**Kick-off: nozzle changer for the placement machine**

Our customers build small batches of surface-mount boards, and their placement heads need different vacuum nozzles for each job. We need a nozzle changer beside the feeders, from which the head takes and returns nozzles itself. Plan for 400 units a year. It is a middle-priced accessory: cost counts, but a dropped nozzle stops a line.

What it must do:
- Hold 72 nozzles in six sets of twelve. An operator exchanges a set by hand, without tools, with at most 10 N at the finger. Nozzles stay in a set while it is carried.
- Take our nozzle: flange 10 mm across and 2 thick, a 7 mm collar above it, a tip below up to 9 long and 4 thick. The head's spigot enters the collar from above. Nozzle centres lie at least 16 mm apart.
- Hold a locked nozzle against an 8 N pull. Once released, nothing may catch it.
- Lock or release within 0.2 s, and end up locked if air or power fails.
- Let the machine detect a lock that doesn't start or that jams on its way.
- Give the head's camera one round mark per set. Nozzle centres lie within 0.25 mm of where the mark puts them.
- Drain static to the machine frame. No oil or grease. Expect a few hundred movements a day.

What it fits:
- Four machine lugs, 12 mm wide and 10 thick, with M4 threads on 586 x 43.5 mm. Opposing lugs are 565 mm apart; hose and cable pass between and under them.
- One 6 mm air tube at 4.8 to 5.3 bar, and one nine-pin D-sub cable with 24 V, 5 W at most.
- Room 610 mm long, 75 wide including anything that swings out, and 90 high, with at most 65 below the lugs' top faces. Mass under 3 kg.

We are a small machine shop that assembles by hand. The tooling money covers a few simple tools.

The designer's answer:

**Where seventy-two nozzles fit**

The room is long and narrow, so I start with the rows. Two rows of 36 at the least pitch of 16 mm measure 35 x 16 + 10 = 570 mm over the flanges. The mounting screws' counterbores leave 575 mm between them, so under 3 mm remains at each end, too little for an end wall and a lock that moves. Four rows at 16 mm fit the width, but a lock with 11 mm openings then has only 5 mm of material between rows, and I want to guide it there. Three rows of four per set work. At 19 mm pitch, 8 mm remains between openings. A magazine is 82 x 57.5 mm, and six at 83 mm pitch take 497 mm.

**Holding a flange, then letting go**

A spring clip at each pocket needs no drive, but a clip that resists 8 N when locked also resists 8 N when the head wants the nozzle. The lock has to move away. I use a sliding plate on each magazine, with a row of wide windows and narrow necks. Shut, two tabs lie over each flange with 8 mm between them, so the 7 mm collar stands free. The plate slides 6 mm to open. The tabs' inner corners leave the flange after 4.25 mm, and the 11 mm window then surrounds it.

The tabs cover the flange by 1 mm a side. The seat lets a nozzle shift 0.1 mm. The guides let the plate shift 0.11, or about 0.17 at an outer nozzle if it also turns, so 0.7 mm of cover remains at worst. Open, the same shifts leave 0.23 of the 0.5 mm clearance. The tabs' leading edges are bevelled below, so that they ride onto a flange that sits slightly high.

The plate is 3 mm aluminium 6061, with the tabs milled to 1.2. Its end bars are only 1.75 mm wide. If one plate jams, the whole cylinder force goes through it, and I estimate 145 MPa there, against a yield of 240. Acetal, at about 65 MPa, would break.

Four moulded keys hold each plate down. Their heads press into the plate, their stems run in slots of the body, and a screwed-on washer runs under the body's top wall. Moulded rails with undercuts would do the same job but need side cores in the tool.

A set must keep its nozzles when carried, so each magazine has its own return spring. At 0.33 N/mm it gives 3 N shut and 5 N open.

**One push for six plates**

One long plate would be simpler to drive, but sets couldn't be lifted off. Six cylinders cost six times the fittings. I use one slide bar in a groove of the beam, with a drive pin standing up into each plate. Lifting a magazine simply draws its plate off the pin.

The springs need 6 x 5 = 30 N when open. A 16 mm bore gives 201 mm² x 0.48 MPa = 96 N, about three times that; a 12 mm bore gives 54 N, under twice. A solenoid giving 90 N over 6 mm in 0.2 s delivers 2.7 W before its losses, too close to the 5 W limit, and it draws current as long as it holds. The valve's coil takes 1 W.

The cylinder is 29 mm square. In line with the bar at one end, it would cut right through the deck beside a mounting seat. I hang it under the deck and reach the bar with a drive block through a hatch. The price is a tilting moment: in a jam, 107 N x 43 mm between rod and plate, or about 28 N between two guides 166 mm apart. Flanged bronze bushes keep the bar down on nylon pads, all dry. The block floats 1 mm each way across the rod, so the bar's guides don't load the cylinder sideways.

In a jam one drive pin carries 107 N at 13.2 mm above the bar: 1,410 N·mm over a section modulus of 2.65 mm³ is about 530 MPa. These pins are hardened dowels.

The valve is a 5/2 with spring return. With the coil off, air holds the plates shut; if air fails, the springs do. Two throttles set the speed through a window in the beam's front wall.

One light barrier watches the bar. A 4.6 mm blade darkens it between 0.7 and 5.3 mm of travel, so light returns only after the tabs have left the flanges. The machine waits for one dark pulse to begin and end. A drive that doesn't start, a jam before the last 0.7 mm of travel and a dead lamp all leave it waiting.

**Lifting a set off**

Screws need a tool. Instead, two dowels locate each magazine, one in a hole and one in a slot, with funnels that find them from over 1.5 mm aside. Two pairs of magnets draw it down with about 8.5 N each, calculated for a gap of 0.4 mm: those in the deck lie 0.3 mm below its face. At 0.1 mm they would draw 10 N, all that the finger may give. A spring hook at the front snaps over a ledge.

The hook is 0.5 x 11 mm hard stainless strip. Over 42.6 mm from its screw it has a rate of about 0.86 N/mm. Set 11 degrees inward, it presses with about 4.5 N, and the 1.3 mm to free the lip brings that to 5.6 N. A stud stops it at about 8 N, before anyone bends it for good.

**What the shop makes, and in what order**

Most of the tooling money goes into three things. The beam is an extruded channel, 240 m a year; milled from solid it would start at 6.4 kg, for a piece under 1.5 kg. The magazine bodies (2,400 a year) and keys (9,600) are moulded in dissipative plastic, in tools that open straight. Plates, hooks, bar and flag start as laser blanks, so they need no blanking dies; only the hook needs a small forming tool. Studs and bushes are turned. Cylinder, valve, fittings, light barrier and connector are bought.

Dowels, deck magnets and pads go into the beam first, then the bar with its pins and bushes. The cylinder, with bracket, block and flag, goes up from below and is screwed to the bar. Valve block, board, hoses and hooks follow. Each magazine is built on the bench and snapped on. With the magazines seated, I set the bracket so that the plates stand shut, then the flag, then each hook.

**Against the memo**

- 72 nozzles in six sets, no tools: met. Pitch 19 mm, least 16: met.
- Tip 9 mm long: met, it ends 0.8 mm above the floors of the deck's holes and 0.7 above the bar, which can rise 0.4.
- Finger force: the hook takes 5.6 N, calculated, and about 8 N at its stop. Tipping the rear edge off the magnets takes (8.5 x 52.75 + 8.5 x 4.75) / 57.5 = 8.5 N. Half the weight of a full set adds 0.4 N, if a nozzle weighs 4 g. At a friction of 0.3, the plate's spring adds 0.3 x 3 x 19.25 / 57.5 = 0.3 N at the drive pin and about as much at the dowels. That makes 9.5 N of the 10 allowed, with friction and nozzle weight assumed: not shown yet, with little to spare. Before release, the magnets' pull is to be measured and the depth of the deck's seats corrected until each pair draws 8.5 N, then the finger's force is to be measured on a full set, lifted off and pressed on.
- Nozzles kept while carried: 3 N holds each plate shut; to be shaken.
- 8 N pull: at a rear pocket it tips the magazine with 8 x 47.75 = 382 N·mm, against 8.5 x 57.5 = 489 from the magnets. Magazine hold is met if the magnets give their 8.5 N. I expect an outer tab to lift about 0.1 mm; to be tested.
- Released nozzle free: not shown yet. The plays leave 0.23 mm at worst, less moulding and cutting errors, which are to be measured.
- 0.2 s: to be tested.
- Locked after a failure: met for power. For air, the springs must push back a vented cylinder; to be tested.
- Fault detection: met if the machine waits for the pulse, except for a jam in the last 0.7 mm, where the flanges are already free or covered. The signal's level alone doesn't tell open from shut, and a missing magazine goes unnoticed: can your head's camera check for the set's mark first?
- Camera mark: met, one round steel ring amid each set's pockets.
- Nozzle position: 0.1 mm in the seat plus 0.06 from the dowels' play; moulding errors come on top, to be measured.
- Static: plate, keys and body lead to bare rails and seats on the beam; resistance to be measured. No lubricant: met on all the slides, but missed in the bought cylinder, and as a rule in the valve too, which have their own grease sealed inside; dry wear to be tested. Do you allow that grease? If not, a cylinder and a valve that run without it have to be found and tested before release; the model doesn't have them.
- Lugs: met, with holes on 586 x 43.5 mm and a 562 mm channel between lugs 565 apart. Air tube and D-sub: met, with a 6 mm coupling and nine pins. The connector sits about 21 mm inside the channel's end, so it is awkward to reach.
- Room: 600 of 610 mm long, 63 of 75 wide (about 66 with a hook held back), 80 of 90 high, 57 of 65 below the lugs' faces: met.
- Mass 2.35 of 3 kg, power 1.5 of 5 W: met.
- Tooling: two straight-opening moulds, one extrusion die and the hook's forming tool: met. Price: not costed; to be worked out before release.

Other weak spots stay open: the plate has only 1.4 mm beside each key's stem hole, which is thin for the laser, so a cut sample must hold its size or these holes must be milled; and a magazine can only be seated while the drive stands shut. Can your machine keep it shut during an exchange?

design.py (build123d, millimetres) builds the pieces and their assembly, and ends with product, the parts list, where each made piece names the folder of its shop programs. Its other words: bodies: what moves as one, the first standing still; joins: how the copies of a body hold; joints: a tree, each at 0 in the pose drawn; after: joints that move first; holds_by: the pair that keeps a setting, or hand, or load; stops: copies that meet at the end of a range; loops: pins that close a linkage; springs: their two ends; order: each copy with the way it comes from, and how far; show: about six seconds of the product at work; stands: false if it is held, hung or bolted down; mounted: what a wall, door or bench holds; comes_out: pulls right out; along: threaded on before the wire is fixed; part_of: the larger machine; limbs: a latch, tab or flap that bends as part of its piece; yearly: how many are made in a year; spec: the ratings, loads, sizes and flows of such a product; harnesses: wires and cables with their ends, holds and runs, cut to length. Part 1 of 2:

FILE: design.py
"""Nozzle changer of an SMT placement machine: six magazines of twelve pockets, unlocked by one air cylinder."""
from math import radians, tan

from build123d import *


UP, DOWN = (Align.CENTER, Align.CENTER, Align.MIN), (Align.CENTER, Align.CENTER, Align.MAX)
TO_FRONT, TO_RIGHT, TO_LEFT, TO_FLOOR = Rot(90, 0, 0), Rot(0, 90, 0), Rot(0, -90, 0), Rot(180, 0, 0)

# Beam
LENGTH, WIDTH, HEIGHT = 600, 57.5, 69
DECK, WALL, OVERHANG = 12.5, 4, 19
SKIN = 0.5  # milled off the rails and off the seats under the overhangs; both stay bare and earth the magazines
GROOVE_W, GROOVE_D, GROOVE_R, PROFILE_R = 27, 9.5, 1, 0.5
MOUNT_X, MOUNT_Y, MOUNT_BORE, MOUNT_BORE_D = 586, 43.5, 10.5, 6.5  # seat for four ISO 4762 M4 screws with washers
FRONT, UNDER, FLOOR = -WIDTH / 2, HEIGHT - DECK, HEIGHT - GROOVE_D
CLEAR = {2: 2.2, 3: 3.4, 4: 4.5}  # clearance holes by thread
CORE = {2: 1.6, 2.5: 2.05, 3: 2.5, 4: 3.3, 5: 4.2}  # tap drills by thread

# The pockets take nozzle 5: the head's spigot enters the 5.2 socket in its collar, so no holder stands beside the tabs
COLLAR, FLANGE, FLANGE_T = 7, 10, 2

# Magazine body
MAGAZINES, MAG_PITCH, MAG_FIRST = 6, 83, -201
MAG_X = [MAG_FIRST + i * MAG_PITCH for i in range(MAGAZINES)]
MAG_L, MAG_H, DRAFT = 82, 8, 0.6
COLUMNS, ROWS, PITCH, GRID_X = 4, 3, 19, -1
ROW_Y = [(j - (ROWS - 1) / 2) * PITCH for j in range(ROWS)]
POCKETS = [(GRID_X + (i - (COLUMNS - 1) / 2) * PITCH, y) for y in ROW_Y for i in range(COLUMNS)]
CHANNEL_W, CHANNEL_D = 10.4, 1
SEAT, SEAT_D, SEAT_LEAD, FUNNEL, BORE, BORE_END = FLANGE + 0.2, FLANGE_T + 0.2, 0.4, 8.4, 6.9, 6.4
INDEX_W, INDEX_D, INDEX_AT = 1.6, 1.2, 40  # notch in the seat's wall for the lug of a nozzle that must not turn
RIB_L, RIB_W, RIB_H, RIB_BACK = 3, 6.8, 3, 7.5
RIBS = [(x - RIB_BACK, y) for x, y in POCKETS if (x - PITCH / 2, y) != (GRID_X, 0)]  # one before each pocket, except at the fiducial
LEDGE_L, LEDGE_W, LEDGE_Z = 36, 3.5, 6.5
END_LEAD = 0.4  # bevel on which the next magazine's plate rides in
RIM, CEILING, BOSS, BOSS_DRAFT, ROOT_R = 2, 4.5, 9.2, 2, 0.5  # cored underside
RAMP_L, RAMP_W = 8, 5  # lead-in behind the hook
GRIP_L = 24  # opening in the rear rim for a fingertip
RING, RING_HOLE, RING_T = 7.5, 2.3, 0.5
PIP, PIP_END, PIP_H = RING_HOLE + 0.06, 2, 1.2  # a cone that centres the fiducial
PIN, PIN_L, PIN_OUT, PIN_HOLE, PIN_HOLE_D, PIN_Y = 3, 10, 4.5, 3.1, 5.5, 23.5  # ISO 2338 locating pins
PIN_LEAD, PIN_LEAD_H = 25, 3  # a funnel finds each pin, and leaves too short a bore to wedge on it
PIN_SEAT, PIN_PILOT, PIN_SEAT_D = PIN - 0.02, PIN - 0.2, PIN_L - PIN_OUT + 0.5  # reamed; the press's collar sets the height
PINS = [(GRID_X + i * PITCH, i * PIN_Y) for i in (-1, 1)]
# A pair of N45 magnets, unlike poles facing, draws each long edge down with 8.5 N; each lies on its seat's floor
MAGNET, MAGNET_T, MAGNET_HOLE, MAGNET_SINK, MAGNET_Y, GLUE_WELL = 6, 3, 6.15, 0.1, 24, 4
MAGNET_HOLE_D = MAGNET_T + MAGNET_SINK
DECK_SINK = 0.3  # deeper than in the magazine, so that a finger lifts a set with less than 10 N
MAGNETS = [(GRID_X + i * PITCH, -i * MAGNET_Y) for i in (-1, 1)]
TIPS, TIP_HOLE, TIP_HOLE_D = [p for p in POCKETS if p[1]], 5, 4  # room in the deck for nozzle tips to 9 long

# Locking plate, keys and spring
STROKE, OVERRUN = 6, 0.3
PLATE_T, WINDOW_L, ROW_W, WINDOW_R = 3, 78.5, FLANGE + 1, 3
NECK, TAB_L, TAB_T, TAB_X = COLLAR + 1, 6.5, 1.2, -0.5  # the tabs leave a flange after 4.3 mm of the stroke
TAB_LEAD, TAB_LEAD_X = ROW_W - 0.1, 4  # a countersink under each pair of tabs lets them ride onto a raised flange
KEY_L, KEY_W, KEY_T, KEY_X = 13.5, 5.8, 1.5, 1
KEYS = [(KEY_X + i * PITCH, j * PITCH / 2) for i in (-1, 1) for j in (-1, 1)]
# A key's head is pressed into the plate; its stem runs in a slot of the body, and a washer screwed to its end holds the plate down
KEY_PRESS, STEM, STEM_R, STEM_HOLE, KEY_SLOT_W, KEY_PILOT, KEY_SKIN = 0.08, 5, 0.6, 5.2, 5.15, 1.7, 0.9
FOOT, FOOT_HOLE, FOOT_T, FOOT_PLAY, KEY_SCREW, KEY_SCREW_L = 8, 2.7, 0.8, 0.2, 2.2, 6
STEM_H = MAG_H - CEILING + FOOT_PLAY
DRIVE_HOLE, DRIVE_AT = 3.2, (KEY_X + STROKE / 2, -PITCH / 2)
DRIVE_SLOT, DRIVE_MOUTH, DRIVE_LEAD = 6, 4.1, 60
DRIVE_PIN_L = 18  # hardened, since a jammed plate puts the cylinder's whole 107 N on one pin
SPRING, WIRE, SPRING_L, SPRING_FREE, SPRING_COILS = 3, 0.4, 27, 36, 38  # bears on the last key with 3 N when shut
NEST_X, NEST_Y = KEYS[-1][0] - STEM / 2 - SPRING_L, KEYS[-1][1]
NEST_L, NEST_W, NEST_FLOOR = SPRING_FREE + 1.5, SPRING + 0.2, 18  # past its floor the nest is open below, for a blade to push the spring back
SPRING_Z = HEIGHT + MAG_H - NEST_W + SPRING / 2

# Hook and stud; heights from the deck
HOOK_W, HOOK_T, HOOK_FOOT = 11, 0.5, -40.5
HOOK_R = 4 * HOOK_T  # least radius of hard strip
HOOK_BEND_Z = LEDGE_Z + 0.1 - HOOK_R
LIP, LIP_W, LIP_SLIT = 3.3, 4, 0.6  # the middle of the top is bent inward, over the ledge
EAR, EAR_L, EAR_W, EAR_R = 45, 6, (HOOK_W - LIP_W) / 2 - LIP_SLIT, 1  # its two sides lean outward, for a fingertip
HOOK_SCREW_Z, STUD_Z, STUD_HOLE, HOOK_ROOT, HOOK_SWING = -36, -16, 3.6, -33, 4.6
HOOK_PRESET = 11  # degrees that a loose hook leans inward above its kink: it presses with 4.5 N
HOOK_KINK_Z = -20  # a third up the leaf, so that only foot and top bear; the fitted leaf's bow of 0.8 is drawn straight
HOOK_SET = 0.8  # both holes are slots: the lip is set 0.1 over a seated magazine's ledge
STUD_HEAD, STUD_HEAD_L, STUD_NECK, STUD_NECK_L, STUD_THREAD = 4.8, 2.5, 3.2, 2, 2.5
STUD_RELIEF, STUD_RELIEF_L, STUD_SLOT, STUD_SLOT_D, EDGE = 1.9, 0.9, 1, 0.8, 0.3
PORTHOLE_X, PORTHOLE_Z, PORTHOLE_L, PORTHOLE_H = -89.5, 35.5, 22, 14

# Slide bar and its guides
BAR_W, BAR_T, BAR_END, BAR_R, BAR_SINK, PAD_T = 26, 4, 10, 2, 6.8, 1.6
BAR_Z = FLOOR + PAD_T
GUIDE_X = [x + MAG_PITCH / 2 for x in MAG_X[::2]]
BUSH, BUSH_L, BUSH_FLANGE, BUSH_FLANGE_T, BUSH_BORE = 6, PAD_T + BAR_T + 0.4, 10, 1.5, 3.2
BAR_SLOT_L, BAR_SLOT_W = BUSH + STROKE + 2, BUSH + 0.4

# Cylinder, bracket, drive block and flag
CYL_L, CYL_W, CYL_BOLTS, CYL_BORE, PISTON_L, ROD, ROD_OUT = 24.5, 29, 20, 16, 5, 8, 3.5
CYL_PORTS = (8, 8 + PISTON_L + STROKE)
CYL_X, CYL_Y, CYL_Z = PORTHOLE_X - sum(CYL_PORTS) / 2, 7, PORTHOLE_Z  # middle of the front face; both throttles face the window
FIX_Y = 18  # line of the tapped holes under the deck
ANGLE, ANGLE_T, ANGLE_L = 40, 4, 33
ANGLE_SET, WASHER_T = 2, 0.5  # slots by which the plates' shut position is set
ANGLE_X = CYL_X + CYL_L
ANGLE_HOLES, ANGLE_Y = [MAG_X[2] + x - ANGLE_X for x, y in POCKETS[:2]], ROW_Y[-1]  # in line with two holes for nozzle tips
SHOULDER, SHOULDER_L, FLOAT_HOLE, ROD_WASHER_T = 5, 16, 7, 0.8  # the block floats 1 each way on an ISO 7379 screw in the rod
ROD_TAP, ROD_SCREW_L = 9, 8
BLOCK_L, BLOCK_W, BLOCK_Z, BLOCK_BOLTS, BLOCK_TAP, BLOCK_DRILL = SHOULDER_L - 0.1, 10, 20, 8, 7.5, 9
BLOCK_X, BLOCK_H = CYL_X - ROD_OUT - ROD_WASHER_T - BLOCK_L / 2, BAR_Z - BLOCK_Z
BLOCK_SCREW_X = [BLOCK_X + i * BLOCK_BOLTS / 2 for i in (-1, 1)]
HATCH_L, HATCH_W, HATCH_R = SHOULDER_L + STROKE + 5, BLOCK_W + 2, 3.5
FLAG_T, FLAG_L, FLAG_Y, FLAG_H, ARM_H, BLADE_H, FLAG_SLOT = 1, 18, 0, 12.5, 7, 7.5, 13.5

# Valve block and fittings
VALVE_X, VALVE_Y = MAG_X[-1] + GRID_X + PITCH, 10  # the coupling stands at the channel's open end
MANIFOLD_L, MANIFOLD_W, MANIFOLD_H, MANIFOLD_FRONT = 46, 20, 30, -7
VALVE_Z = UNDER - MANIFOLD_H
VALVE_L, VALVE_W, VALVE_H, COIL_L = 44, 10, 16, 22
VALVE_BOLTS, VALVE_TAP, VALVE_DRILL = [(-19, -2.5), (19, 2.5)], 5, 6.2
WAY, WAY_PITCH, WORK_Z, INLET_Z = 3, 7, 10.5, 22
PORT_TAP, PORT_DRILL, INLET_DRILL, STUB = 5.5, 10, 25, 3.5  # M5 ports
WORK_PORTS = [Pos(i * WAY_PITCH, MANIFOLD_FRONT, WORK_Z) * TO_FRONT for i in (-1, 1)]
EXHAUST_PORTS = [Pos(-MANIFOLD_L / 2, 0, WORK_Z) * TO_LEFT, Pos(MANIFOLD_L / 2, 0, WORK_Z) * TO_RIGHT]
INLET_PORT = Pos(MANIFOLD_L / 2, 0, INLET_Z) * TO_RIGHT
MANIFOLD_BOLTS = [(i * PITCH, FIX_Y - VALVE_Y) for i in (-1, 1)]
HOSE, SOCKET_L, SOCKET_Z = 4, 18, 6.5
THROTTLE_DIPS, ELBOW_DIPS = (55, 15), (15, 45)  # sockets below the level

# Control board, parts facing down
BOARD_L, BOARD_W, BOARD_T, BOARD_HOLE, STANDOFF_H = 120, 45, 1.6, 3.2, 10
POSTS = [(x, y) for x in (MAG_X[0] - 36, MAG_X[1] + GRID_X - PITCH) for y in (-FIX_Y, FIX_Y)]
BOARD_X, BOARD_Z = POSTS[-1][0] + 4.5 - BOARD_L / 2, UNDER - STANDOFF_H
DSUB_X, DSUB_BOLTS = 9.1 - BOARD_L / 2, 25
# The light passes only within 0.7 of either end of the stroke. The machine waits for one dark pulse to begin and end:
# a drive that doesn't start, one that jams on its way and a dead lamp all leave it waiting
BARRIER_X, END_ZONE = -140, 0.7
BLADE_X, BLADE_W = BARRIER_X + END_ZONE - BLOCK_X, STROKE - 2 * END_ZONE
# Tie mounts as x, wall and height: for the valve's lead and the two hoses
TIES = [*[(x, 1, 10) for x in (-115, -35, 55, 145)], *[(x, -1, z) for z in (32, 18) for x in (-10, 150)]]

DECK_TAPS = [*POSTS, *[(VALVE_X + x, VALVE_Y + y) for x, y in MANIFOLD_BOLTS]]
ANGLE_TAPS = [(ANGLE_X + x, ANGLE_Y) for x in ANGLE_HOLES]


def drilled(d, depth):
    """A blind hole with the drill's point, down from each current location."""
    Cylinder(d / 2, depth, align=DOWN, mode=Mode.SUBTRACT)
    with Locations((0, 0, -depth)):
        Cone(0, d / 2, d / 2 * tan(radians(31)), align=DOWN, mode=Mode.SUBTRACT)


def tapped(thread, length, depth):
    Cylinder(thread / 2, length, align=DOWN, mode=Mode.SUBTRACT)
    drilled(CORE[thread], depth)


def stepped(z, *steps):
    """Cylinders (diameter, length) stacked upward from z."""
    for d, length in steps:
        with Locations((0, 0, z)):
            Cylinder(d / 2, length, align=UP)
        z += length


def per_magazine(points, z):
    return [Pos(x + u, v, z) for x in MAG_X for u, v in points]


def make_beam():
    with BuildPart() as beam:
        with BuildSketch(Plane.YZ) as section:
            Rectangle(WIDTH, HEIGHT, align=UP[1:])
            Rectangle(WIDTH - 2 * WALL, UNDER, align=UP[1:], mode=Mode.SUBTRACT)
            fillet(section.vertices().filter_by_position(Axis.Y, 0, UNDER), PROFILE_R)
            with Locations((0, HEIGHT)):
                RectangleRounded(GROOVE_W, 2 * GROOVE_D, GROOVE_R, mode=Mode.SUBTRACT)
        extrude(amount=LENGTH / 2, both=True)
        with GridLocations(LENGTH - OVERHANG, 0, 2, 1):
            Box(OVERHANG, WIDTH, UNDER + SKIN, align=UP, mode=Mode.SUBTRACT)
        with BuildSketch(Plane.XZ.offset(-FRONT)), Locations((PORTHOLE_X, PORTHOLE_Z)):
            SlotOverall(PORTHOLE_L, PORTHOLE_H)
        extrude(amount=-WALL, mode=Mode.SUBTRACT)
        with BuildSketch(Plane.XY.offset(UNDER)), Locations((BLOCK_X - STROKE / 2, CYL_Y)):
            RectangleRounded(HATCH_L, HATCH_W, HATCH_R)
        extrude(amount=DECK, mode=Mode.SUBTRACT)
        with Locations((0, 0, HEIGHT)), GridLocations(MOUNT_X, MOUNT_Y, 2, 2):
            CounterBoreHole(CLEAR[4] / 2, MOUNT_BORE / 2, MOUNT_BORE_D, DECK)
        with Locations(per_magazine(TIPS, HEIGHT)):
            Hole(TIP_HOLE / 2, TIP_HOLE_D)
        with Locations(per_magazine(MAGNETS, HEIGHT)):
            Hole(MAGNET_HOLE / 2, MAGNET_T + DECK_SINK)
        with Locations(per_magazine(PINS, HEIGHT)):
            Hole(PIN_SEAT / 2, PIN_SEAT_D)
            drilled(PIN_PILOT, PIN_SEAT_D + 1)
        with Locations([(x, y, HEIGHT) for x, y in DECK_TAPS + ANGLE_TAPS]):
            Hole(3 / 2, DECK)
        with Locations([(x, 0, HEIGHT) for x in GUIDE_X]):
            Hole(BUSH_BORE / 2, DECK)
        for z, thread in (HOOK_SCREW_Z, 3), (STUD_Z, STUD_THREAD):
            with Locations([p * TO_FRONT for p in per_magazine([(0, FRONT)], HEIGHT + z)]):
                Hole(thread / 2, WALL)
    return beam.part


def make_magazine_body():
    seat_z, floor_z = MAG_H - SEAT_D, MAG_H - CHANNEL_D
    with BuildPart() as core:  # the hollow of the underside
        with BuildSketch(Plane.XY.offset(CEILING)):
            RectangleRounded(MAG_L - 2 * RIM, WIDTH - 2 * RIM, 1)
        extrude(amount=-CEILING, taper=-DRAFT)
        with BuildSketch(Plane.XY.offset(CEILING)):
            with Locations(POCKETS + PINS + MAGNETS):
                Circle(BOSS / 2)
            with Locations((0, FRONT)):
                RectangleRounded(RAMP_L + 2.4, 2 * RAMP_W + 2.4, 2)
        extrude(amount=-CEILING, taper=BOSS_DRAFT, mode=Mode.SUBTRACT)
        fillet(core.faces().sort_by(Axis.Z)[-1].outer_wire().edges(), ROOT_R)
        with Locations((NEST_X + NEST_FLOOR, NEST_Y, CEILING)):
            Box(NEST_FLOOR + 1.5, NEST_W + 3, 1, align=(Align.MAX, Align.CENTER, Align.MAX), mode=Mode.SUBTRACT)
    with BuildPart() as pocket:
        with BuildSketch(Plane.XZ):
            Polygon((0, 0), (BORE_END / 2, 0), (BORE / 2, CEILING), (FUNNEL / 2, seat_z), (SEAT / 2, seat_z), (SEAT / 2, floor_z - SEAT_LEAD),
                    (SEAT / 2 + SEAT_LEAD, floor_z), (SEAT / 2 + SEAT_LEAD, MAG_H), (0, MAG_H), align=None)
        revolve()
        with Locations(Rot(0, 0, INDEX_AT) * Pos(SEAT / 2, 0, seat_z)):
            Box(2 * INDEX_D, INDEX_W, SEAT_D, align=UP)
    with BuildPart() as body:
        with BuildSketch():
            Rectangle(MAG_L, WIDTH)
        extrude(amount=MAG_H, taper=DRAFT)
        chamfer(body.edges().group_by(Axis.Z)[-1].sort_by(Axis.X)[-1], END_LEAD)
        add(core.part, mode=Mode.SUBTRACT)
        with Locations([(0, y, MAG_H) for y in ROW_Y]):
            Box(MAG_L, CHANNEL_W, CHANNEL_D, align=DOWN, mode=Mode.SUBTRACT)
        with Locations(POCKETS):
            add(pocket.part, mode=Mode.SUBTRACT)
        with BuildSketch(Plane.XY.offset(floor_z)), Locations(RIBS):
            RectangleRounded(RIB_L, RIB_W, ROOT_R)
        extrude(amount=RIB_H, taper=DRAFT)
        with BuildSketch(Plane.XY.offset(CEILING)), Locations((-STROKE / 2, 0)):
            with Locations(KEYS):
                RectangleRounded(STEM + STROKE + 2 * OVERRUN, KEY_SLOT_W, ROOT_R)
            with Locations(DRIVE_AT):
                SlotCenterToCenter(STROKE, DRIVE_SLOT)
        extrude(amount=MAG_H - CEILING, taper=-DRAFT, mode=Mode.SUBTRACT)
        with Locations((NEST_X + NEST_L, NEST_Y, MAG_H)):
            for length, depth in (NEST_L, NEST_W), (NEST_L - NEST_FLOOR, MAG_H):
                Box(length, NEST_W, depth, align=(Align.MAX, Align.CENTER, Align.MAX), mode=Mode.SUBTRACT)
        with Locations((0, FRONT, LEDGE_Z)):
            Box(LEDGE_L, 2 * LEDGE_W, MAG_H, align=UP, mode=Mode.SUBTRACT)
        with BuildSketch(Plane.YZ), Locations((FRONT, 0)):  # ramp, and room for the lip's bend
            Polygon((0, 0), (RAMP_W, 0), (HOOK_R, CEILING), (HOOK_R, LEDGE_Z), (0, LEDGE_Z), align=None)
        extrude(amount=RAMP_L / 2, both=True, mode=Mode.SUBTRACT)
        with BuildSketch(Plane.XZ.offset(FRONT)), Locations((GRID_X, CEILING / 2)):
            Trapezoid(GRIP_L, CEILING, 75)
        extrude(amount=2 * RIM, mode=Mode.SUBTRACT)
        with BuildSketch(Plane.XY.offset(PIN_LEAD_H)) as bores:
            with Locations(PINS[0]):
                Circle(PIN_HOLE / 2)
            with Locations(PINS[1]):  # the slot points at the hole
                SlotCenterToCenter(0.6, PIN_HOLE, rotation=(Vector(PINS[1]) - PINS[0]).get_angle(Vector(1, 0)))
        extrude(amount=PIN_HOLE_D - PIN_LEAD_H, mode=Mode.SUBTRACT)
        extrude(bores.sketch, -PIN_LEAD_H, taper=-PIN_LEAD, mode=Mode.SUBTRACT)
        for d, depth in (MAGNET_HOLE, MAGNET_HOLE_D), (GLUE_WELL, PIN_HOLE_D):
            with BuildSketch(Plane.XY.offset(depth)), Locations(MAGNETS):
                Circle(d / 2)
            extrude(amount=-depth, taper=-DRAFT, mode=Mode.SUBTRACT)
        with Locations((GRID_X, 0, floor_z)):
            Cone(PIP / 2, PIP_END / 2, PIP_H, align=UP)
    return body.part


def make_locking_plate():
    with BuildPart() as plate:
        with BuildSketch():
            Rectangle(MAG_L, WIDTH)
            with GridLocations(0, PITCH, 1, ROWS):
                RectangleRounded(WINDOW_L, ROW_W, WINDOW_R, mode=Mode.SUBTRACT)
            with Locations(KEYS):
                RectangleRounded(STEM_HOLE, STEM_HOLE, STEM_R, mode=Mode.SUBTRACT)
        extrude(amount=PLATE_T)
        with BuildSketch(), Locations([(x + TAB_X, y) for x, y in POCKETS]), PolarLocations((ROW_W + NECK) / 4, 2, start_angle=90):
            Trapezoid(TAB_L, (ROW_W - NECK) / 2, 45, rotation=90)
        extrude(amount=TAB_T)
        with Locations([(x + TAB_LEAD_X, y) for x, y in POCKETS]):
            Cone(TAB_LEAD / 2, 0, TAB_LEAD / 2, align=UP, mode=Mode.SUBTRACT)
        with BuildSketch(Plane.XY.offset(PLATE_T)), Locations(KEYS):
            SlotOverall(KEY_L, KEY_W)
        extrude(amount=-KEY_T, mode=Mode.SUBTRACT)
        with Locations((*DRIVE_AT, PLATE_T)):
            CounterSinkHole(DRIVE_HOLE / 2, DRIVE_HOLE / 2 + EDGE, counter_sink_angle=90)
        with Locations(Pos(DRIVE_AT) * TO_FLOOR):
            CounterSinkHole(DRIVE_HOLE / 2, DRIVE_MOUTH / 2, counter_sink_angle=DRIVE_LEAD)
    return plate.part


def make_guide_key():
    with BuildPart() as key:
        with BuildSketch(Plane.XY.offset(PLATE_T)):
            SlotOverall(KEY_L + KEY_PRESS, KEY_W + KEY_PRESS)
        extrude(amount=-KEY_T)
        with BuildSketch() as stem:
            RectangleRounded(STEM, STEM, STEM_R)
        extrude(amount=PLATE_T - KEY_T, taper=-DRAFT)
        extrude(stem.sketch, -STEM_H, taper=DRAFT)
        with Locations((0, 0, PLATE_T - KEY_SKIN)):
            Cylinder(KEY_PILOT / 2, PLATE_T + STEM_H, align=DOWN, mode=Mode.SUBTRACT)
    return key.part


def ring(outside, inside, height):
    with BuildPart() as piece:
        Cylinder(outside / 2, height, align=UP)
        Hole(inside / 2)
    return piece.part


def make_return_spring():
    return ring(SPRING, SPRING - 2 * WIRE, SPRING_L)  # the room that the fitted coils take


def make_fiducial_ring():
    return ring(RING, RING_HOLE, RING_T)


def bent_strip(width, angle, flat):
    """The hook's strip from its bend on; a positive angle leans outward."""
    with BuildPart() as strip:
        with BuildSketch(Plane.YZ):
            with BuildLine():
                bend = JernArc((-HOOK_T / 2, HOOK_BEND_Z), (0, 1), HOOK_R + HOOK_T / 2, angle)
                PolarLine(bend @ 1, flat, 90 + angle)
            trace(line_width=HOOK_T)
        extrude(amount=width / 2, both=True)
    return strip.part


def make_spring_hook():
    ear, lip = bent_strip(EAR_W, EAR, EAR_L), bent_strip(LIP_W, -90, LIP - HOOK_R)
    ear = fillet(ear.faces().sort_by(Axis.Z)[-1].edges().sort_by(SortBy.LENGTH)[:2], EAR_R)
    with BuildPart() as hook:
        with GridLocations(HOOK_W - EAR_W, 0, 2, 1):
            add(ear)
        with Locations((0, -HOOK_T / 2, HOOK_BEND_Z)):
            Box(HOOK_W, HOOK_T, HOOK_BEND_Z - HOOK_FOOT, align=DOWN)
            with GridLocations(LIP_W + LIP_SLIT, 0, 2, 1):
                Box(LIP_SLIT, HOOK_T, LIP_SLIT, align=DOWN, mode=Mode.SUBTRACT)
        add(lip)
        with BuildSketch(Plane.XZ):
            for z, d in (HOOK_SCREW_Z, CLEAR[3]), (STUD_Z, STUD_HOLE):
                with Locations((0, z)):
                    SlotCenterToCenter(HOOK_SET, d, rotation=90)
        extrude(amount=HOOK_T, mode=Mode.SUBTRACT)
    return hook.part


def make_stop_stud():
    with BuildPart() as stud:
        stepped(-WALL, (STUD_THREAD, WALL - STUD_RELIEF_L), (STUD_RELIEF, STUD_RELIEF_L), (STUD_NECK, STUD_NECK_L), (STUD_HEAD, STUD_HEAD_L))
        rims = stud.edges().filter_by(GeomType.CIRCLE).sort_by(Axis.Z)
        chamfer([rims[0], rims[-1]], EDGE)
        with Locations((0, 0, STUD_NECK_L + STUD_HEAD_L)):  # for a screwdriver
            Box(STUD_HEAD, STUD_SLOT, STUD_SLOT_D, align=DOWN, mode=Mode.SUBTRACT)
    return stud.part


def make_slide_bar():
    with BuildPart() as bar:
        with BuildSketch():
            with Locations(((MAG_X[0] + MAG_X[-1]) / 2, 0)):
                RectangleRounded(MAG_X[-1] - MAG_X[0] + 2 * BAR_END, BAR_W, BAR_R)
            with Locations([(x + STROKE / 2, 0) for x in GUIDE_X]):
                SlotOverall(BAR_SLOT_L, BAR_SLOT_W, mode=Mode.SUBTRACT)
        extrude(amount=BAR_T)
        chamfer([edge for slot in bar.faces().sort_by(Axis.Z)[0].inner_wires() for edge in slot.edges()], EDGE)  # these edges run over the pads
        with Locations(per_magazine([DRIVE_AT], BAR_T)):
            Hole(PIN_SEAT / 2)
        with Locations([(x, CYL_Y, BAR_T) for x in BLOCK_SCREW_X]):
            CounterSinkHole(CLEAR[3] / 2, BAR_SINK / 2, counter_sink_angle=90)
    return bar.part


def make_guide_bush():
    with BuildPart() as bush:
        stepped(0, (BUSH, BUSH_L), (BUSH_FLANGE, BUSH_FLANGE_T))
        chamfer(bush.edges().sort_by(Axis.Z)[0], EDGE)
        Hole(BUSH_BORE / 2)
    return bush.part


def make_drive_block():
    with BuildPart() as block:
        Box(BLOCK_L, BLOCK_W, BLOCK_H, align=UP)
        with Locations(Pos(0, 0, CYL_Z - BLOCK_Z) * TO_RIGHT):
            Hole(FLOAT_HOLE / 2)
        with Locations(Pos(0, 0, BLOCK_H), TO_FLOOR), GridLocations(BLOCK_BOLTS, 0, 2, 1):
            tapped(3, BLOCK_TAP, BLOCK_DRILL)
    return block.part


def make_cylinder_bracket():
    with BuildPart() as bracket:
        with BuildSketch(Plane.XZ):
            Rectangle(ANGLE, ANGLE_T, align=Align.MIN)
            Rectangle(ANGLE_T, ANGLE, align=Align.MIN)
        extrude(amount=ANGLE_L / 2, both=True)
        with Locations(Pos(0, 0, UNDER - CYL_Z) * TO_LEFT), GridLocations(CYL_BOLTS, CYL_BOLTS, 2, 2):
            Hole(CLEAR[4] / 2, ANGLE_T)
        with BuildSketch(), Locations([(x, CYL_Y - ANGLE_Y) for x in ANGLE_HOLES]):
            SlotCenterToCenter(ANGLE_SET, CLEAR[3])
        extrude(amount=ANGLE_T, mode=Mode.SUBTRACT)
    return bracket.part


def make_sensor_flag():
    inner = FLAG_Y - CYL_Y + FLAG_T / 2
    outer = inner - FLAG_T
    with BuildPart() as flag:
        with BuildSketch(Plane.YZ) as side:
            Polygon((outer, -FLAG_T), (BLOCK_W / 2, -FLAG_T), (BLOCK_W / 2, 0), (inner, 0), (inner, FLAG_H), (outer, FLAG_H), align=None)
            fillet(side.vertices().sort_by_distance((inner, 0))[0], FLAG_T)
            fillet(side.vertices().sort_by_distance((outer, -FLAG_T))[0], 2 * FLAG_T)
        extrude(amount=FLAG_L / 2, both=True)
        with Locations((BLADE_X, outer, FLAG_H)):
            Box(-BLADE_X, FLAG_T, ARM_H, align=(Align.MIN, Align.MIN, Align.MAX))
            Box(BLADE_W, FLAG_T, BLADE_H, align=Align.MIN)
        with BuildSketch():
            SlotOverall(FLAG_SLOT, CLEAR[3])
        extrude(amount=-FLAG_T, mode=Mode.SUBTRACT)
    return flag.part


def make_valve_block():
    with BuildPart() as block:
        with Locations((0, MANIFOLD_FRONT + MANIFOLD_W / 2)):
            Box(MANIFOLD_L, MANIFOLD_W, MANIFOLD_H, align=UP)
        for i in range(-2, 3):  # exhaust, open, supply, shut, exhaust
            with Locations(Pos(i * WAY_PITCH, 0) * TO_FLOOR):
                drilled(WAY, WORK_Z if i else INLET_Z)
        with Locations(*WORK_PORTS, *EXHAUST_PORTS):
            tapped(5, PORT_TAP, PORT_DRILL)
        with Locations(INLET_PORT):
            tapped(5, PORT_TAP, INLET_DRILL)
        with Locations([Pos(x, y) * TO_FLOOR for x, y in VALVE_BOLTS]):
            tapped(2, VALVE_TAP, VALVE_DRILL)
        with Locations(MANIFOLD_BOLTS):
            Hole(CLEAR[3] / 2)
    return block.part


def make_control_board():
    with BuildPart() as board:
        Box(BOARD_L, BOARD_W, BOARD_T, align=UP)
        with Locations(*[(x - BOARD_X, y) for x, y in POSTS], *[(DSUB_X, i * DSUB_BOLTS / 2) for i in (-1, 1)]):
            Hole(BOARD_HOLE / 2)
    return board.part


# Bought units

def make_air_cylinder():
    with BuildPart() as body:
        with BuildSketch(Plane.YZ):
            RectangleRounded(CYL_W, CYL_W, 3)
        extrude(amount=CYL_L)
        with Locations(TO_LEFT):
            Hole(ROD / 2 + 0.04, CYL_PORTS[0])
        with Locations(Pos(CYL_PORTS[0], 0) * TO_RIGHT):
            Cylinder(CYL_BORE / 2, PISTON_L + STROKE, align=UP, mode=Mode.SUBTRACT)
        with Locations(Pos(CYL_L, 0) * TO_RIGHT), GridLocations(CYL_BOLTS, CYL_BOLTS, 2, 2):
            Hole(4 / 2, 8)
        with Locations([Pos(x, -CYL_W / 2) * TO_FRONT for x in CYL_PORTS]):
            Hole(5 / 2, 5)
            Hole(1, 10)
    return body.part


def make_piston_rod():
    with BuildPart() as rod:
        stepped(0, (ROD, ROD_OUT + CYL_PORTS[0] + STROKE), (CYL_BORE - 0.08, PISTON_L))
        Hole(4 / 2, ROD_TAP)
    return rod.part


def banjo(*top):
    """An M5 swivel fitting with a push-in socket for the hose."""
    with BuildPart() as fitting:
        stepped(-STUB, (5, STUB), (8, 2), (9, 9), *top)
        with BuildSketch(Plane.XY.offset(11)):
            RegularPolygon(3.5, 6, major_radius=False)
        extrude(amount=2)
        with Locations(Pos(SOCKET_L, 0, SOCKET_Z) * TO_RIGHT):
            Cylinder(4, SOCKET_L, align=DOWN)
            Hole(HOSE / 2, 12)
            Hole(1, SOCKET_L)
        Hole(1.2, SOCKET_Z + 1.5)
    return fitting.part


def make_elbow():
    return banjo()


def make_throttle():
    with BuildPart() as throttle:
        add(banjo((6.5, 3.5), (4, 1.5)))
        with Locations((0, 0, 16)):
            Box(4, 0.6, 1, align=DOWN, mode=Mode.SUBTRACT)
    return throttle.part


def nipple(flats, d, length, bore):
    """A straight M5 fitting."""
    with BuildPart() as fitting:
        stepped(-STUB, (5, STUB), (d, length))
        with BuildSketch():
            RegularPolygon(flats / 2, 6, major_radius=False, rotation=30)
        extrude(amount=length / 3)
        Hole(1.25, length - 1.5)
        if bore:
            with Locations((0, 0, length)):
                Hole(bore / 2, 13)
    return fitting.part


def make_valve():
    with BuildPart() as valve:
        Box(VALVE_L, VALVE_W, VALVE_H, align=DOWN)
        with Locations((-(VALVE_L + COIL_L) / 2, 0, -1)):
            Box(COIL_L, VALVE_W, VALVE_H - 2, align=DOWN)
        with Locations(VALVE_BOLTS):
            Hole(CLEAR[2] / 2)
        with GridLocations(WAY_PITCH, 0, 5, 1):
            Hole(WAY / 2, VALVE_H / 2)
    return valve.part


def make_light_barrier():
    with BuildPart() as barrier:
        Box(6, 13, 10.5, align=DOWN)
        with Locations((0, 0, -2.5)):
            Box(6, 5, 8, align=DOWN, mode=Mode.SUBTRACT)
    return barrier.part


def make_machine_plug():
    with BuildPart() as plug:  # D-sub 9, right angle; the origin lies between its board locks
        with Locations((-3, 0)):
            Box(12.4, 30.8, 12.5, align=DOWN)
        with GridLocations(0, DSUB_BOLTS, 1, 2):
            Cylinder(BOARD_HOLE / 2 - 0.05, 2 * BOARD_T, align=UP)
        with BuildSketch(Plane.YZ.offset(-9.2)), Locations((0, -6.25)):
            fillet(Trapezoid(18.4, 9.2, 80).vertices(), 2.5)
            offset(amount=-0.4, mode=Mode.SUBTRACT)
            for row, count in (-1.42, 5), (1.42, 4):
                with Locations((0, row)), GridLocations(2.77, 0, count, 1):
                    Circle(0.5)
            with GridLocations(DSUB_BOLTS, 0, 2, 1):
                RegularPolygon(2.75, 6)
                Circle(1.4, mode=Mode.SUBTRACT)
        extrude(amount=-6)
    return plug.part


def make_standoff():
    with BuildPart() as standoff:
        with BuildSketch():
            RegularPolygon(5.5 / 2, 6, major_radius=False)
        extrude(amount=STANDOFF_H)
        Cylinder(3 / 2, 6, align=DOWN)
        with Locations((0, 0, STANDOFF_H)):
            Hole(3 / 2, 7.5)
    return standoff.part


def make_tie_mount():
    with BuildPart() as mount:
        Box(12.5, 12.5, 1.2, align=UP)
        Box(7, 4, 3.5, align=UP)
        with Locations((0, 0, 1.2)):
            Box(3.2, 4, 1.3, align=UP, mode=Mode.SUBTRACT)
    return mount.part


# Standard parts

def screw(d, length, head, height, key, kind="cap"):
    with BuildPart() as piece:
        Cylinder(d / 2, length, align=DOWN)
        if kind == "countersunk":
            Cone(d / 2, head / 2, height, align=DOWN)
        else:
            Cylinder(head / 2, height, align=UP)
            fillet(piece.edges().sort_by(Axis.Z)[-1], height * (0.85 if kind == "button" else 0.1))
        with BuildSketch(piece.faces().sort_by(Axis.Z)[-1]):
            RegularPolygon(key / 2, 6, major_radius=False)
        extrude(amount=-0.6 * height, mode=Mode.SUBTRACT)
    return piece.part


def make_rod_screw():
    shoulder = screw(SHOULDER, SHOULDER_L, 9, 4, 2.5)
    with BuildPart() as piece:
        add(shoulder)
        stepped(-SHOULDER_L - ROD_SCREW_L, (4, ROD_SCREW_L))
    return piece.part


def make_key_screw():
    point = 0.8 * KEY_SCREW
    with BuildPart() as piece:
        stepped(point - KEY_SCREW_L, (KEY_SCREW, KEY_SCREW_L - point), (4.2, 1.8))
        fillet(piece.edges().sort_by(Axis.Z)[-1], 0.75)
        with Locations((0, 0, -KEY_SCREW_L)):
            Cone(0.2, KEY_SCREW / 2, point, align=UP)
        with Locations((0, 0, 1.8)), PolarLocations(0, 2, angular_range=180):
            Box(2.2, 0.5, 1, align=DOWN, mode=Mode.SUBTRACT)
    return piece.part


def dowel(d, length, edge=EDGE):
    with BuildPart() as piece:
        Cylinder(d / 2, length, align=UP)
        chamfer(piece.edges().filter_by(GeomType.CIRCLE), edge)
    return piece.part


def make_lock_nut():
    with BuildPart() as nut:
        with BuildSketch():
            RegularPolygon(5.5 / 2, 6, major_radius=False)
        extrude(amount=2.4)
        Cylinder(5.2 / 2, 4, align=UP)
        Hole(3 / 2)
    return nut.part


# Places in the product
AT_CYLINDER, AT_VALVE = Pos(CYL_X, CYL_Y, CYL_Z), Pos(VALVE_X, VALVE_Y, VALVE_Z)
AT_THROTTLES = [AT_CYLINDER * Pos(x, -CYL_W / 2) * TO_FRONT * Rot(0, 0, -dip) for x, dip in zip(CYL_PORTS, THROTTLE_DIPS)]
AT_ELBOWS = [AT_VALVE * port * Rot(0, 0, 180 + dip) for port, dip in zip(WORK_PORTS, ELBOW_DIPS)]
AT_TIES = [Pos(x, side * (WIDTH / 2 - WALL), z) * Rot(90 * side, 0, 0) for x, side, z in TIES]


def copies(piece, places, turn=Rot()):
    return [place * turn * piece for place in places]

if __name__ == "__main__":
    assembly = Compound(children=[
        Pos() * make_beam(),  # Beam-1
        *copies(dowel(PIN, PIN_L), per_magazine(PINS, HEIGHT + PIN_OUT - PIN_L)),  # Locating pin
        *copies(dowel(MAGNET, MAGNET_T, 0.2), per_magazine(MAGNETS, HEIGHT - DECK_SINK - MAGNET_T)),  # Deck magnet
        *copies(make_magazine_body(), per_magazine([(0, 0)], HEIGHT)),  # Magazine body
        *copies(make_locking_plate(), per_magazine([(0, 0)], HEIGHT + MAG_H)),  # Locking plate
        *copies(make_guide_key(), per_magazine(KEYS, HEIGHT + MAG_H)),  # Guide key
        *copies(ring(FOOT, FOOT_HOLE, FOOT_T), per_magazine(KEYS, HEIGHT + MAG_H - STEM_H), TO_FLOOR),  # Key washer
        *copies(make_key_screw(), per_magazine(KEYS, HEIGHT + MAG_H - STEM_H - FOOT_T), TO_FLOOR),  # Key screw
        *copies(make_return_spring(), per_magazine([(NEST_X, NEST_Y)], SPRING_Z), TO_RIGHT),  # Return spring
        *copies(make_fiducial_ring(), per_magazine([(GRID_X, 0)], HEIGHT + MAG_H - CHANNEL_D)),  # Fiducial ring
        *copies(dowel(MAGNET, MAGNET_T, 0.2), per_magazine(MAGNETS, HEIGHT + MAGNET_SINK)),  # Magazine magnet
        *copies(make_spring_hook(), per_magazine([(0, FRONT)], HEIGHT)),  # Spring hook
        *copies(screw(3, 5, 5.7, 1.65, 2, "button"), per_magazine([(0, FRONT - HOOK_T)], HEIGHT + HOOK_SCREW_Z), TO_FRONT),  # Hook screw
        *copies(make_stop_stud(), per_magazine([(0, FRONT)], HEIGHT + STUD_Z), TO_FRONT),  # Stop stud
        Pos(0, 0, BAR_Z) * make_slide_bar(),  # Slide bar-1
        *copies(dowel(PIN, DRIVE_PIN_L), per_magazine([DRIVE_AT], BAR_Z)),  # Drive pin
        *copies(ring(12, 6.4, PAD_T), [Pos(x, 0, FLOOR) for x in GUIDE_X]),  # Slide pad
        *copies(make_guide_bush(), [Pos(x, 0, FLOOR) for x in GUIDE_X]),  # Guide bush
        *copies(screw(3, 16, 5.7, 1.65, 2, "button"), [Pos(x, 0, FLOOR + BUSH_L + BUSH_FLANGE_T) for x in GUIDE_X]),  # Guide screw
        *copies(make_lock_nut(), [Pos(x, 0, UNDER) for x in GUIDE_X], TO_FLOOR),  # Lock nut
        AT_CYLINDER * make_air_cylinder(),  # Air cylinder-1
        AT_CYLINDER * Pos(-ROD_OUT, 0) * TO_RIGHT * make_piston_rod(),  # Piston rod-1
        *copies(make_throttle(), AT_THROTTLES),  # Throttle
        Pos(ANGLE_X, CYL_Y, UNDER) * TO_FLOOR * make_cylinder_bracket(),  # Cylinder bracket-1
        *copies(screw(4, 10, 7, 4, 3), [AT_CYLINDER * Pos(CYL_L + ANGLE_T, 0) * TO_RIGHT * p for p in GridLocations(CYL_BOLTS, CYL_BOLTS, 2, 2)]),  # Cylinder screw
        *copies(ring(7, 3.2, WASHER_T), [Pos(x, y, UNDER - ANGLE_T) for x, y in ANGLE_TAPS], TO_FLOOR),  # Bracket washer
        *copies(screw(3, 10, 5.5, 3, 2.5), [Pos(x, y, UNDER - ANGLE_T - WASHER_T) for x, y in ANGLE_TAPS], TO_FLOOR),  # Bracket screw
        Pos(BLOCK_X, CYL_Y, BLOCK_Z) * make_drive_block(),  # Drive block-1
        AT_CYLINDER * Pos(-ROD_OUT, 0) * TO_LEFT * ring(9, 4.3, ROD_WASHER_T),  # Rod washer-1
        AT_CYLINDER * Pos(-ROD_OUT - ROD_WASHER_T - SHOULDER_L, 0) * TO_LEFT * make_rod_screw(),  # Rod screw-1
        *copies(screw(3, 10, 6.72, 1.86, 2, "countersunk"), [Pos(x, CYL_Y, BAR_Z + BAR_T) for x in BLOCK_SCREW_X]),  # Bar screw
        Pos(BLOCK_X, CYL_Y, BLOCK_Z) * make_sensor_flag(),  # Sensor flag-1
        *copies(screw(3, 6, 5.5, 3, 2.5), [Pos(x, CYL_Y, BLOCK_Z - FLAG_T) for x in BLOCK_SCREW_X], TO_FLOOR),  # Flag screw
        AT_VALVE * make_valve_block(),  # Valve block-1
        *copies(screw(3, 35, 5.5, 3, 2.5), [AT_VALVE * Pos(p) for p in MANIFOLD_BOLTS], TO_FLOOR),  # Block screw
        AT_VALVE * make_valve(),  # Valve-1
        *copies(screw(2, 20, 3.8, 2, 1.5), [AT_VALVE * Pos(x, y, -VALVE_H) for x, y in VALVE_BOLTS], TO_FLOOR),  # Valve screw
        *copies(make_elbow(), AT_ELBOWS),  # Elbow
        *copies(nipple(8, 7, 9, 0), [AT_VALVE * port for port in EXHAUST_PORTS]),  # Silencer
        AT_VALVE * INLET_PORT * nipple(10, 9.5, 18, 6),  # Air coupling-1
        *copies(make_standoff(), [Pos(x, y, UNDER) for x, y in POSTS], TO_FLOOR),  # Standoff
        Pos(BOARD_X, 0, BOARD_Z) * TO_FLOOR * make_control_board(),  # Control board-1
        Pos(BARRIER_X, FLAG_Y, BOARD_Z - BOARD_T) * make_light_barrier(),  # Light barrier-1
        Pos(BOARD_X + DSUB_X, 0, BOARD_Z - BOARD_T) * make_machine_plug(),  # Machine plug-1
        *copies(screw(3, 8, 5.5, 3, 2.5), [Pos(x, y, BOARD_Z - BOARD_T) for x, y in POSTS], TO_FLOOR),  # Board screw
        *copies(make_tie_mount(), AT_TIES),  # Tie mount
    ])


def named(piece, count, first=1):
    return [f"{piece}-{i}" for i in range(first, first + count)]


def keys_of(i, piece="Guide key"):
    return named(piece, len(KEYS), len(KEYS) * (i - 1) + 1)


def magnets_of(i):
    return named("Magazine magnet", len(MAGNETS), len(MAGNETS) * (i - 1) + 1)


def put(names, way, travel=30):
    return {"put": [names] if isinstance(names, str) else names, "from": way, "travel": travel}


def made(name, material, finish, **more):
    return {name: {"folder": name.lower().replace(" ", "_"), "material": material, "finish": finish, **more}}


def thread(male, d, start, end):
    return {"male": male, "d": d, "pitch": round(d - CORE[d], 2), "from": start, "to": end}


def tie(i, d):
    """A cable tie that holds a bundle of diameter d on a mount."""
    return {"tie": f"Tie mount-{i}", "at": (AT_TIES[i - 1] * Pos(0, 0, 3.6 + d / 2)).position, "along": [1, 0, 0]}


def hose(name, throttle, elbow, *way, **holds):
    ends = {end: {"on": f"{piece}-{i}", "by": "fitting", "at": (places[i - 1] * Pos(SOCKET_L, 0, SOCKET_Z)).position, "out": places[i - 1].x_axis.direction}
            for end, piece, places, i in (("cylinder", "Throttle", AT_THROTTLES, throttle), ("valve", "Elbow", AT_ELBOWS, elbow))}
    return {"name": name, "after": f"Tie mount-{len(TIES)}", "ends": ends, "holds": holds, "runs": [["cylinder", *way, "valve"]],
            "cables": [{"kind": "PU hose 4x2.5", "d": HOSE, "from": "valve", "to": "cylinder"}]}


ABOVE, BELOW, FORE, LEFT, RIGHT = [0, 0, 1], [0, 0, -1], [0, -1, 0], [-1, 0, 0], [1, 0, 0]
BAYS = list(enumerate(MAG_X, 1))
CYLINDER = "compact air cylinder, double acting, bore 16, stroke 6, NBR seals, 10 bar"
FITTING = {"material": "brass", "finish": "nickel", "threads": [thread(True, 5, [0, 0, 0], [0, 0, -STUB])]}

product = {
    "name": "Nozzle changer with six magazines",
    "yearly": 400,
    "part_of": "SMT placement machine",
    "stands": False,
    "mounted": ["Beam-1"],
    "pieces": {
        **made("Beam", "aluminium 6063-T6", "aluminium"),
        **made("Magazine body", "PC ESD", "#98989c plastic"),
        **made("Locking plate", "aluminium 6061-T6", "#cfcd96 passivated aluminium"),
        **made("Guide key", "PP ESD", "#a4a2a8 plastic"),
        **made("Return spring", "stainless steel 304", "stainless steel"),  # spring-hard drawn wire
        **made("Fiducial ring", "stainless steel 304", "stainless steel"),
        **made("Spring hook", "stainless spring steel 301", "stainless steel"),
        **made("Stop stud", "stainless steel 303", "stainless steel", threads=[thread(True, STUD_THREAD, [0, 0, -STUD_RELIEF_L], [0, 0, -WALL])]),
        **made("Slide bar", "stainless steel 17-4PH", "stainless steel"),
        **made("Guide bush", "bronze CuSn12", "bronze"),
        **made("Drive block", "aluminium 6061-T6", "aluminium"),
        **made("Cylinder bracket", "aluminium 6063-T6", "aluminium"),
        **made("Sensor flag", "steel DC01", "blackened steel"),
        **made("Valve block", "aluminium 6061-T6", "aluminium"),
        **made("Control board", "FR4", "green plastic"),
        "Locating pin": {"bought": f"ISO2338 {PIN}x{PIN_L}"},
        "Drive pin": {"bought": f"hardened dowel pin ISO 8734 {PIN} m6 x {DRIVE_PIN_L}, 58 HRC", "material": "bearing steel 100Cr6", "finish": "steel", "grams": 1},
        "Deck magnet": {"bought": f"MAGNET {MAGNET}x{MAGNET_T}"},
        "Magazine magnet": {"bought": f"MAGNET {MAGNET}x{MAGNET_T}"},
        "Key washer": {"bought": "large washer DIN 9021 M2.5", "material": "stainless steel", "finish": "stainless steel", "grams": 0.3},
        "Key screw": {"bought": f"TAPPING {KEY_SCREW}x{KEY_SCREW_L}"},
        "Slide pad": {"bought": "NYLON M6"},
        "Hook screw": {"bought": "ISO7380 M3x5", "finish": "stainless steel"},
        "Guide screw": {"bought": "ISO7380 M3x16"},
        "Lock nut": {"bought": "ISO10511 M3"},
        "Cylinder screw": {"bought": "ISO4762 M4x10"},
        "Bracket washer": {"bought": "ISO7089 M3"},
        "Bracket screw": {"bought": "ISO4762 M3x10"},
        "Rod washer": {"bought": "ISO7089 M4"},
        "Rod screw": {"bought": f"shoulder screw ISO 7379 {SHOULDER} x {SHOULDER_L}, M4", "material": "alloy steel 42CrMo4", "finish": "blackened steel", "grams": 5,
                      "threads": [thread(True, 4, [0, 0, -SHOULDER_L], [0, 0, -SHOULDER_L - ROD_SCREW_L])]},
        "Bar screw": {"bought": "ISO10642 M3x10"},
        "Flag screw": {"bought": "ISO4762 M3x6"},
        "Block screw": {"bought": "ISO4762 M3x35"},
        "Valve screw": {"bought": "ISO4762 M2x20"},
        "Board screw": {"bought": "ISO4762 M3x8"},
        "Air cylinder": {"bought": CYLINDER, "material": "aluminium", "finish": "aluminium", "grams": 42, "threads": [
            *[thread(False, 4, [CYL_L, i * CYL_BOLTS / 2, j * CYL_BOLTS / 2], [CYL_L - 8, i * CYL_BOLTS / 2, j * CYL_BOLTS / 2]) for i in (-1, 1) for j in (-1, 1)],
            *[thread(False, 5, [x, -CYL_W / 2, 0], [x, 5 - CYL_W / 2, 0]) for x in CYL_PORTS]]},
        "Piston rod": {"bought": CYLINDER, "material": "stainless steel", "finish": "stainless steel", "grams": 10, "threads": [thread(False, 4, [0, 0, 0], [0, 0, ROD_TAP])]},
        "Throttle": {"bought": "one-way exhaust throttle valve M5, push-in 4 mm, slotted screw, 10 bar", "grams": 8, **FITTING},
        "Elbow": {"bought": "push-in banjo elbow M5, 4 mm, 10 bar", "grams": 6, **FITTING},
        "Silencer": {"bought": "sintered silencer M5", "grams": 2, **FITTING},
        "Air coupling": {"bought": "push-in coupling M5, 6 mm, 10 bar", "grams": 5, **FITTING},
        "Valve": {"bought": "5/2 solenoid valve, 10 mm, sub-base with NBR gasket, spring return, 24 V 1 W, 7 bar", "material": "aluminium", "finish": "black plastic", "grams": 35},
        "Light barrier": {"bought": "slotted optical switch, 5 mm gap", "material": "PC", "finish": "black plastic", "grams": 1},
        "Machine plug": {"bought": "D-sub 9 pin header, right angle, with screw locks and soldered board locks", "material": "PBT-GF30", "finish": "nickel", "grams": 9},
        "Standoff": {"bought": "hex standoff M3 x 10, male-female", "material": "brass", "finish": "nickel", "grams": 2,
                     "threads": [thread(True, 3, [0, 0, 0], [0, 0, -6]), thread(False, 3, [0, 0, STANDOFF_H], [0, 0, STANDOFF_H - 7.5])]},
        "Tie mount": {"bought": "self-adhesive cable tie mount 12.5 x 12.5", "material": "PA6", "finish": "white plastic", "grams": 0.4},
    },
    "bodies": {
        "frame": ["Beam-1"],
        "piston": ["Piston rod-1", "Rod washer-1", "Rod screw-1"],
        "drive": ["Drive block-1", "Slide bar-1", "Sensor flag-1", *named("Bar screw", 2), *named("Flag screw", 2), *named("Drive pin", MAGAZINES)],
        **{f"magazine {i}": [f"Magazine body-{i}", f"Fiducial ring-{i}", f"Return spring-{i}", *magnets_of(i)] for i, x in BAYS},
        **{f"plate {i}": [f"Locking plate-{i}", *keys_of(i), *keys_of(i, "Key washer"), *keys_of(i, "Key screw")] for i, x in BAYS},
    },
    "joins": [  # the studs and every screw in metal without a lock nut also get thread locker
        *[[pin, "Beam-1", "press"] for pin in named("Locating pin", 2 * MAGAZINES)],
        *[[pin, "Slide bar-1", "press"] for pin in named("Drive pin", MAGAZINES)],
        *[[piece, "Beam-1", "glue"] for piece in named("Deck magnet", len(MAGNETS) * MAGAZINES) + named("Tie mount", len(TIES))],
        *[[piece, f"Magazine body-{i}", "glue"] for i, x in BAYS for piece in (f"Fiducial ring-{i}", *magnets_of(i))],
        *[[key, f"Locking plate-{i}", "press"] for i, x in BAYS for key in keys_of(i)],
        *[[piece, "Control board-1", "solder"] for piece in ("Light barrier-1", "Machine plug-1")],
    ],
    "joints": [
        {"name": "unlock", "type": "slide", "on": "frame", "moves": "piston", "at": [CYL_X, CYL_Y, CYL_Z], "axis": LEFT, "range": [0, STROKE]},
        {"name": "bar", "type": "slide", "on": "frame", "moves": "drive", "at": [GUIDE_X[1], 0, BAR_Z + BAR_T / 2], "axis": LEFT, "range": [-1, STROKE + 1]},
        # Seated, a magazine is held by its hook and magnets; its pins guide its first millimetre, and beyond them only the hand
        *[{"name": f"lift {i}", "type": "slide", "on": "frame", "moves": f"magazine {i}", "at": [x, 0, HEIGHT], "axis": ABOVE, "range": [0, 30],
           "comes_out": True, "after": {f"hook {i}": HOOK_SWING}, "holds_by": "hand"} for i, x in BAYS],
        # A plate overruns the stroke, to the ends of its keys' slots, only when its magazine is off the beam
        *[{"name": f"lock {i}", "type": "slide", "on": f"magazine {i}", "moves": f"plate {i}", "at": [x, 0, HEIGHT + MAG_H], "axis": LEFT,
           "range": [-OVERRUN, STROKE + OVERRUN]} for i, x in BAYS],
    ],
    # A hook bends as a leaf along its whole length above the screw, not about one line
    "limbs": [{"name": f"hook {i}", "of": f"Spring hook-{i}", "box": [[-HOOK_W, -HOOK_W, HOOK_ROOT], [HOOK_W, HOOK_W, 2 * MAG_H]],
               "at": [x, FRONT - HOOK_T / 2, HEIGHT + HOOK_ROOT], "axis": RIGHT, "range": [0, HOOK_SWING]} for i, x in BAYS],
    "stops": [
        *[{"joint": "unlock", "at": at, "between": ["Piston rod-1", "Air cylinder-1"]} for at in (0, STROKE)],
        *[{"joint": f"lift {i}", "at": 0, "between": [f"Magazine body-{i}", "Beam-1"]} for i, x in BAYS],
        *[{"joint": f"hook {i}", "at": HOOK_SWING, "between": [f"hook {i}", f"Stop stud-{i}"]} for i, x in BAYS],
    ],
    # The block floats between the rod's washer and its screw's head.
    # Each drive pin stands in a round hole of its plate, which leaves it when the magazine is lifted
    "loops": [{"between": ["drive", "piston"], "type": "slot", "at": [BLOCK_X, CYL_Y, CYL_Z], "axis": FORE, "along": ABOVE},
              *[{"between": [f"plate {i}", "drive"], "type": "slot", "at": [x + DRIVE_AT[0], DRIVE_AT[1], HEIGHT + MAG_H + 1], "axis": FORE, "along": ABOVE} for i, x in BAYS]],
    "springs": [{"copy": f"Return spring-{i}", "from": [f"magazine {i}", [x + NEST_X, NEST_Y, SPRING_Z]],
                 "to": [f"plate {i}", [x + NEST_X + SPRING_L, NEST_Y, SPRING_Z]]} for i, x in BAYS],
    "harnesses": [
        hose("Opening air", 2, 1, 58, "first", 161, "second", 62, first=tie(5, HOSE), second=tie(6, HOSE)),
        hose("Shutting air", 1, 2, 81, "first", 161, "second", 84, first=tie(7, HOSE), second=tie(8, HOSE)),
        {"name": "Valve lead", "after": f"Tie mount-{len(TIES)}",
         "ends": {"board": {"board": "Control board-1", "ref": "J2"},
                  "coil": {"on": "Valve-1", "by": "JST PH 2", "at": [VALVE_X - VALVE_L / 2 - COIL_L, VALVE_Y, VALVE_Z - VALVE_H / 2], "out": LEFT, "row": FORE}},
         "holds": {f"tie {i}": tie(i, 2.8) for i in (1, 2, 3, 4)},
         "runs": [["board", 60, "tie 1", 81, "tie 2", 91, "tie 3", 91, "tie 4", 45, "coil"]],
         "wires": [["+24V", "board.1", "coil.1", "AWG24 red", 0.05], ["COIL", "board.2", "coil.2", "AWG24 black", 0.05]]},
    ],
